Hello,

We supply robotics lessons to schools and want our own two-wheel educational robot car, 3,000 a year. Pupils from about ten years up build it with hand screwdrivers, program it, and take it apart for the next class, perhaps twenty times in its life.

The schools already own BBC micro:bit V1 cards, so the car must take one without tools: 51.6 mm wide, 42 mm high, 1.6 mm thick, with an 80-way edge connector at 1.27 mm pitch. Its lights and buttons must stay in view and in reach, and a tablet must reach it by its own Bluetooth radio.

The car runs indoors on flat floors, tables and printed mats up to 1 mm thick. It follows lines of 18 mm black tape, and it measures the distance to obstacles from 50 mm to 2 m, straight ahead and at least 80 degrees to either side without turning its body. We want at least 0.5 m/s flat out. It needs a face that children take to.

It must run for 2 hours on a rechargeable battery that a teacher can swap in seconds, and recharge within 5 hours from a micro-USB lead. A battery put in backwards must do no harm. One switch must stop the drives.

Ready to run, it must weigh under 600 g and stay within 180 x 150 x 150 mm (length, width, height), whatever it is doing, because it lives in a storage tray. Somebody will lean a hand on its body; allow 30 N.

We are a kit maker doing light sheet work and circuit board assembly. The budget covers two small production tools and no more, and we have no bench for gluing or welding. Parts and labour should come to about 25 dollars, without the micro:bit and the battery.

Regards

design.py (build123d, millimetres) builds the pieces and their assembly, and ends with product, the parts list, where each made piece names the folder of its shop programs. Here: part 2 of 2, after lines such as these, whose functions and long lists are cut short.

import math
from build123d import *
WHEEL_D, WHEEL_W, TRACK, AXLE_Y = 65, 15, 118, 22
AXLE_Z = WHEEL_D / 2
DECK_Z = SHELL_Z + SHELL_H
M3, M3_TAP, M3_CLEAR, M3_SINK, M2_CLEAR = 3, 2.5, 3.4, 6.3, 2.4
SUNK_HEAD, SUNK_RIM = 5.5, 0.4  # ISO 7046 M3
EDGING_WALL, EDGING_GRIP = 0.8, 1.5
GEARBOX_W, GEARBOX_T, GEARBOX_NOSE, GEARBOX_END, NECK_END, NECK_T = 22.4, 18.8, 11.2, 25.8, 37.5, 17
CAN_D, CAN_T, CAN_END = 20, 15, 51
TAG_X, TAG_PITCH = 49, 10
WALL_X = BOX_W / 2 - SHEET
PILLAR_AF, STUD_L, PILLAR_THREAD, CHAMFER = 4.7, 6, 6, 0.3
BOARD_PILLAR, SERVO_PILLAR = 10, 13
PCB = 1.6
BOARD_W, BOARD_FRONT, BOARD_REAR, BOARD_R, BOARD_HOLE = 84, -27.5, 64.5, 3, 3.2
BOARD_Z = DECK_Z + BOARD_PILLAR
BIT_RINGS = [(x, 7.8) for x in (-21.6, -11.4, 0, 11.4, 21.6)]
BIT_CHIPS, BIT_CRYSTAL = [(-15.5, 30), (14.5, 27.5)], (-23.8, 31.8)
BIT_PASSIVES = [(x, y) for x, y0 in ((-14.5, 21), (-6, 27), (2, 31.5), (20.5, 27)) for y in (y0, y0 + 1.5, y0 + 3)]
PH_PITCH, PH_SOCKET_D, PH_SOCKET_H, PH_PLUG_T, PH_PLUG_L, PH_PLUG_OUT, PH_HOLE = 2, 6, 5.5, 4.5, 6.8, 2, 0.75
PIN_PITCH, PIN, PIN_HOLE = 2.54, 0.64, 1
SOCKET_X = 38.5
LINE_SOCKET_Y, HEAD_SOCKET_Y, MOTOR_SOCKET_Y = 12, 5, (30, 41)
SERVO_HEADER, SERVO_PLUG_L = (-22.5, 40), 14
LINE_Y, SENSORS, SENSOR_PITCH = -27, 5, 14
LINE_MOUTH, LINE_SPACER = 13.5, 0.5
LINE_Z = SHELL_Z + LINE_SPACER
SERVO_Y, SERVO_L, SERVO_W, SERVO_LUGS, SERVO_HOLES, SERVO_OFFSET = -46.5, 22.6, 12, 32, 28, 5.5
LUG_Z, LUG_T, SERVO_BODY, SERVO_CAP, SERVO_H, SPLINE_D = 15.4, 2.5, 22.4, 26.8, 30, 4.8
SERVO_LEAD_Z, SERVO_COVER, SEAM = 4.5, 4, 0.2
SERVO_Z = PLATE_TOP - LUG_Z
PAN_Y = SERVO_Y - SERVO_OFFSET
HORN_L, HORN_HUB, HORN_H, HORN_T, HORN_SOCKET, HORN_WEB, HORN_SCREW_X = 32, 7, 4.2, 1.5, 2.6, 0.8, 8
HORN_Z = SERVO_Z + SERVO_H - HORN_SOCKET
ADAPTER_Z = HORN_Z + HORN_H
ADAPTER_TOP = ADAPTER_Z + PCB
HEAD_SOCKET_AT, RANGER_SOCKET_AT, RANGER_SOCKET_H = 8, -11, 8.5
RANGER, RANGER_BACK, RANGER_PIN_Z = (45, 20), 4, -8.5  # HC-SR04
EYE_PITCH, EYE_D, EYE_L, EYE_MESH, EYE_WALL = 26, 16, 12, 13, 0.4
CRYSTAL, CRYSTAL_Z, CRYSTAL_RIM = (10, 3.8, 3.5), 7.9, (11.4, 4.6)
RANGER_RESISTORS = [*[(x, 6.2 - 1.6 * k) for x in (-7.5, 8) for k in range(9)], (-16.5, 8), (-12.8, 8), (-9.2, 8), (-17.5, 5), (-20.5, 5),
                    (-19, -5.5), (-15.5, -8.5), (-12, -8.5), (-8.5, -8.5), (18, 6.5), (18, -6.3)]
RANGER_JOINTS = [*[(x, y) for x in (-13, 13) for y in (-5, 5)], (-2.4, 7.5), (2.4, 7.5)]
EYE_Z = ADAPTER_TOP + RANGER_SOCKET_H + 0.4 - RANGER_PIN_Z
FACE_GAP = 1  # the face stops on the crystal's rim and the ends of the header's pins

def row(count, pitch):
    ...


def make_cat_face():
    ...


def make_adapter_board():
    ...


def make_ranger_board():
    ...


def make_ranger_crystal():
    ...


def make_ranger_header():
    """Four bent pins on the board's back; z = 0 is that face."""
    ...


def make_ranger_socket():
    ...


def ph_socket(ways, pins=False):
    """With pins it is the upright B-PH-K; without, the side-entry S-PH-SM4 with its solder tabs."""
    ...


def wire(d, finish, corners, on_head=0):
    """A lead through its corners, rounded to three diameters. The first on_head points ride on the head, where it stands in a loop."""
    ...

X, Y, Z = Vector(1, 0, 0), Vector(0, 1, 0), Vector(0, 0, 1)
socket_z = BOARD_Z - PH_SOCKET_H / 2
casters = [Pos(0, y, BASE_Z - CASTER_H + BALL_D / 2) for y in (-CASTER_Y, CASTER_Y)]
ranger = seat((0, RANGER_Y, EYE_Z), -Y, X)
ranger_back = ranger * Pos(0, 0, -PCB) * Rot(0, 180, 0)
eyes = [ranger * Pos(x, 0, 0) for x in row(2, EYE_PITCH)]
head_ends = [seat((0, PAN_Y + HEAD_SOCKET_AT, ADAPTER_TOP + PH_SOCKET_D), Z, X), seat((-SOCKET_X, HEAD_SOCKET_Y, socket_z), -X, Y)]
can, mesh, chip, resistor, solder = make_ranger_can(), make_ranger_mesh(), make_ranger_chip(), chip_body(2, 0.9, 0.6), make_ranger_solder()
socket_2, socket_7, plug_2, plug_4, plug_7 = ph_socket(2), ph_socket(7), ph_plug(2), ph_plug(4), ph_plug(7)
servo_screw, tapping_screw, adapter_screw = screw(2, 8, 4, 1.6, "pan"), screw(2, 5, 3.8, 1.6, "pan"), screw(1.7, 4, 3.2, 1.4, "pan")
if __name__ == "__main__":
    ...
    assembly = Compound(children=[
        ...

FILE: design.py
        Pos(0, PAN_Y, HORN_Z + HORN_SOCKET + HORN_WEB) * tapping_screw,  # Horn screw-1
        Pos(0, PAN_Y, ADAPTER_Z) * make_adapter_board(),  # Adapter board-1
        *[Pos(x, PAN_Y, ADAPTER_TOP) * adapter_screw for x in row(2, 2 * HORN_SCREW_X)],  # Adapter screw
        head_ends[0] * ph_socket(4, pins=True),  # Adapter socket-1
        *[e * plug_4 for e in head_ends],  # Head plug
        Pos(0, PAN_Y + RANGER_SOCKET_AT, ADAPTER_TOP) * make_ranger_socket(),  # Ranger socket-1
        ranger * make_ranger_board(),  # Ranger board-1
        ranger * Pos(0, RANGER_PIN_Z, -PCB) * make_ranger_header(),  # Ranger header-1
        *[e * can for e in eyes],  # Ranger can
        *[e * Pos(0, 0, EYE_L - 1) * mesh for e in eyes],  # Ranger mesh
        ranger * Pos(0, CRYSTAL_Z, 0) * make_ranger_crystal(),  # Ranger crystal-1
        *[ranger_back * p * chip for p in (Pos(-17.5, 0), Pos(0, -0.5), Pos(18.5, 0) * Rot(0, 0, 90))],  # Ranger chip
        *[ranger_back * Pos(x, y) * resistor for x, y in RANGER_RESISTORS],  # Ranger resistor
        *[ranger_back * Pos(x, y) * solder for x, y in RANGER_JOINTS],  # Ranger solder
        ranger * Pos(0, 0, FACE_GAP) * make_cat_face(),  # Cat face-1
    ])

    def copies(piece, *numbers):
        return [f"{piece}-{n}" for n in numbers]

    def upto(piece, last, first=1):
        return copies(piece, *range(first, last + 1))

    def put(names, way, travel):
        return {"put": names, "from": list(way), "travel": travel}

    def bought(name, finish, material, grams):
        return {"bought": name, "finish": finish, "material": material, "grams": grams}

    # Supply and signals
    #   Cell, 3.7 V; 4.4 A at 3.3 V with everything stalled and lit: holder, 5 A resettable fuse, reverse guard, protection chip that trips near 8 A, then the main MOSFET.
    #   The slide switch turns that MOSFET on, and is the stop: the drives have no other supply.
    #   5 V, 3 A: synchronous boost converter, limited at 8 A in its switch. Motors 1.4 A, servo 0.65 A and the logic's 0.55 A make 2.6 A.
    #   4.7 V, 0.55 A: the logic, through a diode from the 5 V or, behind the switch's second pole, from USB; feeds the RGB LEDs (0.25 A) and the 3.3 V regulator.
    #   3.3 V, 0.3 A: PWM expander, line converter, line board, ranger, buzzer, and the micro:bit through a diode, so that its own USB lead feeds nothing else.
    #   USB 5 V, 1.5 A, with a resettable fuse: 0.8 A through the charger, which fills the cell in 4 hours, and the logic; never the drives.
    #   Left and right motor, 0.7 A stalled each: TB6612 channels B and A, each by its red and black pair. No brake, no encoder.
    #   Servo, 0.65 A stalled, with its own potentiometer: 5 V and PCA9685 channel 7, by its three-wire lead.
    #   Ranger: micro:bit P1 and P2, by the 4-way flat cable. Five line sensors: MCP3008 inputs 0 to 4, by the 7-way flat cable.
    # Both flat cables are 200 long and the servo's lead 245; each core is drawn by itself and without its spare length
    WIRE, LEAD = 1.2, 1.1
    plug_x, loop_x, low = SOCKET_X + PH_PLUG_OUT, SOCKET_X + PH_PLUG_OUT + 4.3, DECK_Z + EDGING_WALL + 0.7
    sway = 4.6  # a lead swings aside as it turns under its socket
    flat = ("#dfe8f2 plastic", "#8db6e0 plastic")

    def from_socket(side, y):
        return [(side * plug_x, y, socket_z), (side * loop_x, y, socket_z), (side * loop_x, y + side * sway, low)]

    cables = []
    for k, s in enumerate(row(7, PH_PITCH)):
        y, z = LINE_SOCKET_Y + s, LINE_Z + PCB + PH_SOCKET_H / 2
        cables.append(wire(WIRE, flat[k % 2], [*from_socket(1, y), (s, y + sway, low), (s, y + sway, z), (s, LINE_Y + LINE_MOUTH + PH_PLUG_OUT, z)]))
    for k, s in enumerate(row(4, PH_PITCH)):
        y, x, rear, top = HEAD_SOCKET_Y + s, 0.7 * s, BOARD_FRONT - 1, EYE_Z
        start = (s, PAN_Y + HEAD_SOCKET_AT, ADAPTER_TOP + PH_SOCKET_D + PH_PLUG_OUT)
        cables.append(wire(WIRE, flat[k % 2], [start, (s, start[1], top), (x, rear, top), (x, rear, low), (x, y - sway, low), *from_socket(-1, y)[::-1]], on_head=2))
    for side, socket_y, drop_y in zip((1, -1), MOTOR_SOCKET_Y, (27, 33)):
        for s, finish in zip(row(2, 1), ("red plastic", "black plastic")):
            y, drop, tag_z = socket_y + s * PH_PITCH, (3 + 3 * side - s * PH_PITCH, drop_y + s * PH_PITCH), AXLE_Z + s * TAG_PITCH
            tag_x, lane = side * (WALL_X - (GEARBOX_T + CAN_T) / 2 - 2), side * 13 + s * PH_PITCH
            cables.append(wire(WIRE, finish, [*from_socket(1, y), (30, y + sway, low), (*drop, low), (*drop, tag_z + 2), (lane, drop[1], tag_z + 2),
                                              (lane, AXLE_Y - TAG_X, tag_z), (tag_x, AXLE_Y - TAG_X, tag_z)]))
    for s, finish in zip(row(3, 1), ("#e89a2c plastic", "#c8201a plastic", "#5a2a1a plastic")):
        x, y, z = s * 1.15, SERVO_HEADER[1] + s * PIN_PITCH, SERVO_Z + SERVO_LEAD_Z
        front, under, end_x, end_z = SERVO_Y - SERVO_L / 2, DECK_Z - 7, SERVO_HEADER[0] - 4 - SERVO_PLUG_L, BOARD_Z - PIN_PITCH / 2
        cables.append(wire(LEAD, finish, [(x, front, z), (x, front - 3.4, z), (x, front - 3.4, under), (x, front + 8, under), (x - 16, front + 35, under), (x - 16, y - 10, under),
                                          (-6, y - 10, under), (-6, y - 10, low), (-30, y, low), (end_x - 4, y, low), (end_x - 4, y, end_z), (end_x, y, end_z)]))

    BLUE, PCB_BLUE, WHITE, BLACK, STEEL = "#1f62dc anodised aluminium", "#123f8c plastic", "#f0eee6 plastic", "#18181a plastic", "nickel steel"
    GEARMOTOR = "TT gearmotor, 130 brushed DC motor 3-6 V with 100 nF suppression capacitor, 48:1 gearbox, 170 rpm"
    SERVO = "SG90 micro servo 4.8 V, 0.16 N m, with potentiometer"
    CASTER = "12 mm ball caster, 15 high"
    MICROBIT = "BBC micro:bit V1 controller 3.3 V with Bluetooth radio"
    SONAR = "HC-SR04+ ultrasonic sensor module 3.3 V"
    HOLDER = "18650 cell holder BH-18650-PC"
    standoff = lambda height, grams: {**bought(f"brass hexagon standoff M3x{height}+{STUD_L}, male-female", "brass", "brass", grams), "threads": [
        {"male": True, "d": M3, "pitch": 0.5, "from": [0, 0, 0], "to": [0, 0, -STUD_L]},
        {"male": False, "d": M3, "pitch": 0.5, "from": [0, 0, height], "to": [0, 0, height - PILLAR_THREAD]}]}
    ranger_parts = ["Ranger board-1", "Ranger header-1", "Ranger crystal-1", *upto("Ranger can", 2), *upto("Ranger mesh", 2), *upto("Ranger chip", 3),
                    *upto("Ranger resistor", len(RANGER_RESISTORS)), *upto("Ranger solder", len(RANGER_JOINTS))]
    controller_parts = ["Controller-1", "Controller USB socket-1", "Controller battery socket-1", "Controller crystal-1", *upto("Controller button", 3), *upto("Controller LED", 25),
                        *upto("Controller ring", len(BIT_RINGS)), *upto("Controller chip", len(BIT_CHIPS)), *upto("Controller resistor", len(BIT_PASSIVES))]
    gearmotor = lambda n: [f"{piece}-{n}" for piece in ("Gearbox", "Motor", "Motor strap", "Output shaft")]
    caster = lambda n: [f"Caster cup-{n}", f"Caster ball-{n}", *upto("Caster roller", 4 * n, 4 * n - 3)]

    product = {
        "name": "KitiBot 2WD two-wheel educational robot car",
        "yearly": 3000,
        "pieces": {
            "Shell": {"folder": "shell", "material": "aluminium 5052-H32", "finish": BLUE},
            "Base plate": {"folder": "base_plate", "material": "aluminium 5052-H32", "finish": BLUE},
            "Cat face": {"folder": "cat_face", "material": "acrylic", "finish": "#0c84fa plastic"},
            "Servo plate": {"folder": "servo_plate", "material": "acrylic", "finish": "#0c84fa plastic"},
            "Motor clamp": {"folder": "motor_clamp", "material": "aluminium 5052-H32", "finish": BLUE},
            "Servo clamp": {"folder": "servo_clamp", "material": "aluminium 5052-H32", "finish": BLUE},
            "Wheel rim": {"folder": "wheel_rim", "material": "ABS", "finish": "#f6f6f8 plastic"},
            "Tyre": {"folder": "tyre", "material": "rubber NR", "finish": "black rubber"},
            "Driver board": {"folder": "driver_board", "material": "FR4", "finish": PCB_BLUE},
            "Line board": {"folder": "line_board", "material": "FR4", "finish": PCB_BLUE},
            "Adapter board": {"folder": "adapter_board", "material": "FR4", "finish": PCB_BLUE},
            "Gearbox": bought(GEARMOTOR, "#f0c814 plastic", "ABS", 10),
            "Motor": bought(GEARMOTOR, "zinc steel", "steel", 17),
            "Motor strap": bought(GEARMOTOR, "clear", "PVC", 0.5),
            "Output shaft": bought(GEARMOTOR, WHITE, "acetal (POM)", 1.5),
            "Servo case": bought(SERVO, "#1428b4 plastic", "PC", 8.5),
            "Servo output": bought(SERVO, WHITE, "acetal (POM)", 0.5),
            "Horn": bought("SG90 two-arm horn, 32 long, 21-tooth spline", WHITE, "PA6", 0.4),
            "Caster cup": bought(CASTER, WHITE, "PA6", 1.7),
            "Caster ball": bought(CASTER, "chrome", "steel", 7),
            "Caster roller": bought(CASTER, "chrome", "steel", 0.1),
            "Cell": {"bought": "CELL 18650 lithium-ion 3.7 V 2.6 Ah", "finish": "#2a9af0 plastic", "grams": 45},
            "Cell holder": bought(HOLDER, BLACK, "PA6", 7),
            "Cell contact": {**bought(HOLDER, STEEL, "spring steel", 0.4), "flexible": True},
            "Edge socket": bought("micro:bit edge socket, 2 x 40 sprung contacts at 1.27, upright", BLACK, "PBT-GF30", 5),
            "Controller": bought(MICROBIT, "#10161e plastic", "FR4", 6.5),
            "Controller ring": bought(MICROBIT, "brass", "brass", 0.05),
            "Controller chip": bought(MICROBIT, "#34343c plastic", "PBT-GF30", 0.07),
            "Controller resistor": bought(MICROBIT, "tin", "steel", 0.001),
            "Controller crystal": bought(MICROBIT, STEEL, "steel", 0.02),
            "Controller USB socket": bought(MICROBIT, STEEL, "steel", 0.3),
            "Controller battery socket": bought(MICROBIT, WHITE, "PA6", 0.3),
            "Controller button": bought(MICROBIT, "#3c424c plastic", "PA6", 0.2),
            "Controller LED": bought(MICROBIT, WHITE, "PC", 0.002),
            "Ranger board": bought(SONAR, PCB_BLUE, "FR4", 2.8),
            "Ranger header": bought(SONAR, BLACK, "PA6", 0.4),
            "Ranger can": bought(SONAR, "aluminium", "aluminium", 1.5),
            "Ranger mesh": bought(SONAR, "#1c1c1a plastic", "PA6", 0.05),
            "Ranger crystal": bought(SONAR, STEEL, "steel", 0.5),
            "Ranger chip": bought(SONAR, BLACK, "PBT-GF30", 0.15),
            "Ranger resistor": bought(SONAR, "tin", "steel", 0.01),
            "Ranger solder": bought(SONAR, "tin", "steel", 0.01),
            "Ranger socket": bought("4-way pin socket, 2.54 pitch", BLACK, "PBT-GF30", 0.4),
            "Line sensor": bought("ITR20001 reflective infrared sensor", BLACK, "PC", 0.3),
            "Line socket": bought("JST S7B-PH-SM4 socket", WHITE, "PA6", 0.7),
            "Line plug": bought("JST PHR-7 plug", WHITE, "PA6", 0.4),
            "Head socket": bought("JST S4B-PH-SM4 socket", WHITE, "PA6", 0.5),
            "Adapter socket": bought("JST B4B-PH-K socket", WHITE, "PA6", 0.3),
            "Head plug": bought("JST PHR-4 plug", WHITE, "PA6", 0.3),
            "Motor socket": bought("JST S2B-PH-SM4 socket", WHITE, "PA6", 0.3),
            "Motor plug": bought("JST PHR-2 plug", WHITE, "PA6", 0.2),
            "Servo header": bought("3-way angled pin header, 2.54 pitch", BLACK, "PBT-GF30", 0.3),
            "Servo plug": bought("JR servo plug, 3-way", BLACK, "PA6", 0.4),
            "Charging socket": bought("micro-USB B socket", STEEL, "steel", 0.3),
            "Slide switch": bought("2-pole slide switch, angled, 1 A", BLACK, "PA6", 1),
            "Base screw": {**bought("ISO 7046 countersunk cross-recess screw M3x8", STEEL, "steel", 0.45), "threads": [{"male": True, "d": M3, "pitch": 0.5, "from": [0, 0, -SUNK_RIM - (SUNK_HEAD - M3) / 2], "to": [0, 0, -8]}]},
            "Board pillar": standoff(BOARD_PILLAR, 1.6),
            "Servo pillar": standoff(SERVO_PILLAR, 2.1),
            "Pan screw": {"bought": "ISO7045 M3x6", "finish": STEEL},
            "Motor screw": {"bought": "ISO7045 M3x30", "finish": STEEL},
            "Servo screw": {"bought": "ISO7045 M2x8", "finish": STEEL},
            "Caster screw": {"bought": "TAPPING 2.2x6.5", "finish": STEEL},
            "Horn screw": {"bought": "TAPPING 2x5", "finish": STEEL},
            "Adapter screw": {"bought": "TAPPING 1.7x4", "finish": STEEL},
            "Spacer": {"bought": "NYLON M3"},
            "Slot edging": bought("grommet strip for 2 mm sheet, cut to 106 long", "black rubber", "rubber EPDM", 0.7),
        },
        "bodies": {
            "frame": ["Shell-1"],
            "left wheel": ["Output shaft-1", "Wheel rim-1", "Tyre-1"],
            "right wheel": ["Output shaft-2", "Wheel rim-2", "Tyre-2"],
            "front ball": ["Caster ball-1"],
            "rear ball": ["Caster ball-2"],
            "head": ["Servo output-1", "Horn-1", "Horn screw-1", "Adapter board-1", *upto("Adapter screw", 2), "Adapter socket-1", "Head plug-1", "Ranger socket-1", *ranger_parts, "Cat face-1"],
        },
        "joins": [
            *[[f"Wheel rim-{n}", f"Output shaft-{n}", "press"] for n in (1, 2)],
            *[[f"Tyre-{n}", f"Wheel rim-{n}", "press"] for n in (1, 2)],
            *[[name, "Line board-1", "solder"] for name in [*upto("Line sensor", SENSORS), "Line socket-1"]],
            *[[name, "Driver board-1", "solder"] for name in ["Line socket-2", "Head socket-1", *upto("Motor socket", 2), "Servo header-1", "Edge socket-1", "Charging socket-1", "Slide switch-1", *upto("Cell contact", 2)]],
            *[[name, "Adapter board-1", "solder"] for name in ("Adapter socket-1", "Ranger socket-1")],
            *[[f"{kind} plug-{n}", f"{kind} socket-{n}", "press"] for kind in ("Line", "Motor") for n in (1, 2)],
            ["Head plug-1", "Adapter socket-1", "press"], ["Head plug-2", "Head socket-1", "press"], ["Servo plug-1", "Servo header-1", "press"],
            ["Ranger header-1", "Ranger socket-1", "press"], ["Horn-1", "Servo output-1", "press"],
            *[["Cat face-1", name, "press"] for name in upto("Ranger can", 2)],
            ["Cell-1", "Cell holder-1", "snap"], ["Controller-1", "Edge socket-1", "press"],
        ],
        "joints": [
            {"name": "left wheel", "type": "hinge", "on": "frame", "moves": "left wheel", "at": [WALL_X, AXLE_Y, AXLE_Z], "axis": [1, 0, 0]},
            {"name": "right wheel", "type": "hinge", "on": "frame", "moves": "right wheel", "at": [-WALL_X, AXLE_Y, AXLE_Z], "axis": [1, 0, 0]},
            {"name": "head pan", "type": "hinge", "on": "frame", "moves": "head", "at": [0, PAN_Y, SERVO_Z + SERVO_CAP], "axis": [0, 0, 1], "range": [-90, 90]},
            *[{"name": f"{end} caster", "type": "ball", "on": "frame", "moves": f"{end} ball", "at": list(c.position), "axis": [0, 0, 1], "slack": True} for end, c in zip(("front", "rear"), casters)],
        ],
        "drives": [
            *[{"joint": f"{side} wheel", "by": [f"Gearbox-{n}", f"Output shaft-{n}"], "rated": 0.025, "peak": 0.07, "speed": 1020} for n, side in ((1, "left"), (2, "right"))],
            {"joint": "head pan", "by": ["Servo case-1", "Servo output-1"], "rated": 0.05, "peak": 0.16, "speed": 500},
        ],
        "rolls": {"along": [0, -1, 0], "wheels": [["left wheel", "Tyre-1"], ["right wheel", "Tyre-2"]]},
        "cables": cables,
        "order": [
            {"put": ["Shell-1"]},
            put(["Slot edging-1"], Z, 8),
            put(upto("Board pillar", 4) + upto("Servo pillar", 4), Z, 10),
            *[step for n, side in ((1, 1), (2, -1)) for step in (
                {"put": gearmotor(n), "path": [[-12 * side, 0, 0], [0, 0, -45]]},
                put(copies("Motor screw", 2 * n - 1, 2 * n), side * X, 35),
                put([f"Motor clamp-{n}"], -side * X, 12))],
            {"group": "line module", "steps": [{"put": ["Line board-1"]}, put(upto("Line sensor", SENSORS), -Z, 10), put(["Line socket-1"], Z, 10)]},
            {"group": "base", "steps": [
                {"put": ["Base plate-1"]}, put(caster(1), -Z, 15), put(caster(2), -Z, 15), put(upto("Caster screw", 4), Z, 10),
                put(upto("Spacer", 2), Z, 10), put(["@line module"], Z, 15), put(upto("Pan screw", 2), Z, 12), put(["Line plug-1"], Y, 10)]},
            {"group": "servo", "steps": [
                {"put": ["Servo plate-1"]}, put(["Servo case-1", "Servo output-1"], Z, 25), put(upto("Servo screw", 2), Z, 15), put(upto("Servo clamp", 2), -Z, 20)]},
            put(["@servo"], Z, 25),
            put(upto("Pan screw", 10, 7), Z, 12),
            put(["@base"], -Z, 25),
            put(upto("Base screw", 4), -Z, 12),
            {"group": "driver", "steps": [
                {"put": ["Driver board-1"]}, put(["Edge socket-1", "Charging socket-1", "Slide switch-1"], Z, 10), put(["Line socket-2", "Head socket-1", *upto("Motor socket", 2), "Servo header-1"], -Z, 10),
                put(["Cell holder-1", *upto("Cell contact", 2)], Z, 10), put(["Line plug-2", *upto("Motor plug", 2)], X, 10), put(["Head plug-2", "Servo plug-1"], -X, 10)]},
            put(["@driver"], Z, 25),
            put(upto("Pan screw", 6, 3), Z, 30),
            {"group": "neck", "steps": [
                {"put": ["Adapter board-1"]}, put(["Adapter socket-1", "Ranger socket-1"], Z, 10), put(["Horn-1"], -Z, 10), put(upto("Adapter screw", 2), Z, 12)]},
            put(["@neck"], Z, 12),
            put(["Horn screw-1"], Z, 15),
            put(["Head plug-1"], Z, 10),
            {"group": "face", "steps": [{"put": ranger_parts}, put(["Cat face-1"], -Y, 15)]},
            put(["@face"], Z, 15),
            *[step for n, side in ((1, 1), (2, -1)) for step in (
                {"group": f"wheel {n}", "steps": [{"put": [f"Wheel rim-{n}"]}, put([f"Tyre-{n}"], side * X, 20)]},
                put([f"@wheel {n}"], side * X, 15))],
            put(["Cell-1"], Z, 25),
            put(controller_parts, Z, 12),
        ],
        "show": [
            {"light": True, "seconds": 0.3},
            {"move": {"roll": 220}, "seconds": 1.5},
            {"move": {"head pan": 80}, "seconds": 0.8},
            {"move": {"head pan": -80}, "seconds": 1.3},
            {"move": {"head pan": 0}, "seconds": 0.7},
            {"move": {"roll": 0}, "seconds": 1.5},
        ],
        "spec": {"grams": 514, "volts": 3.7, "watts": 3, "run_hours": 2},
    }
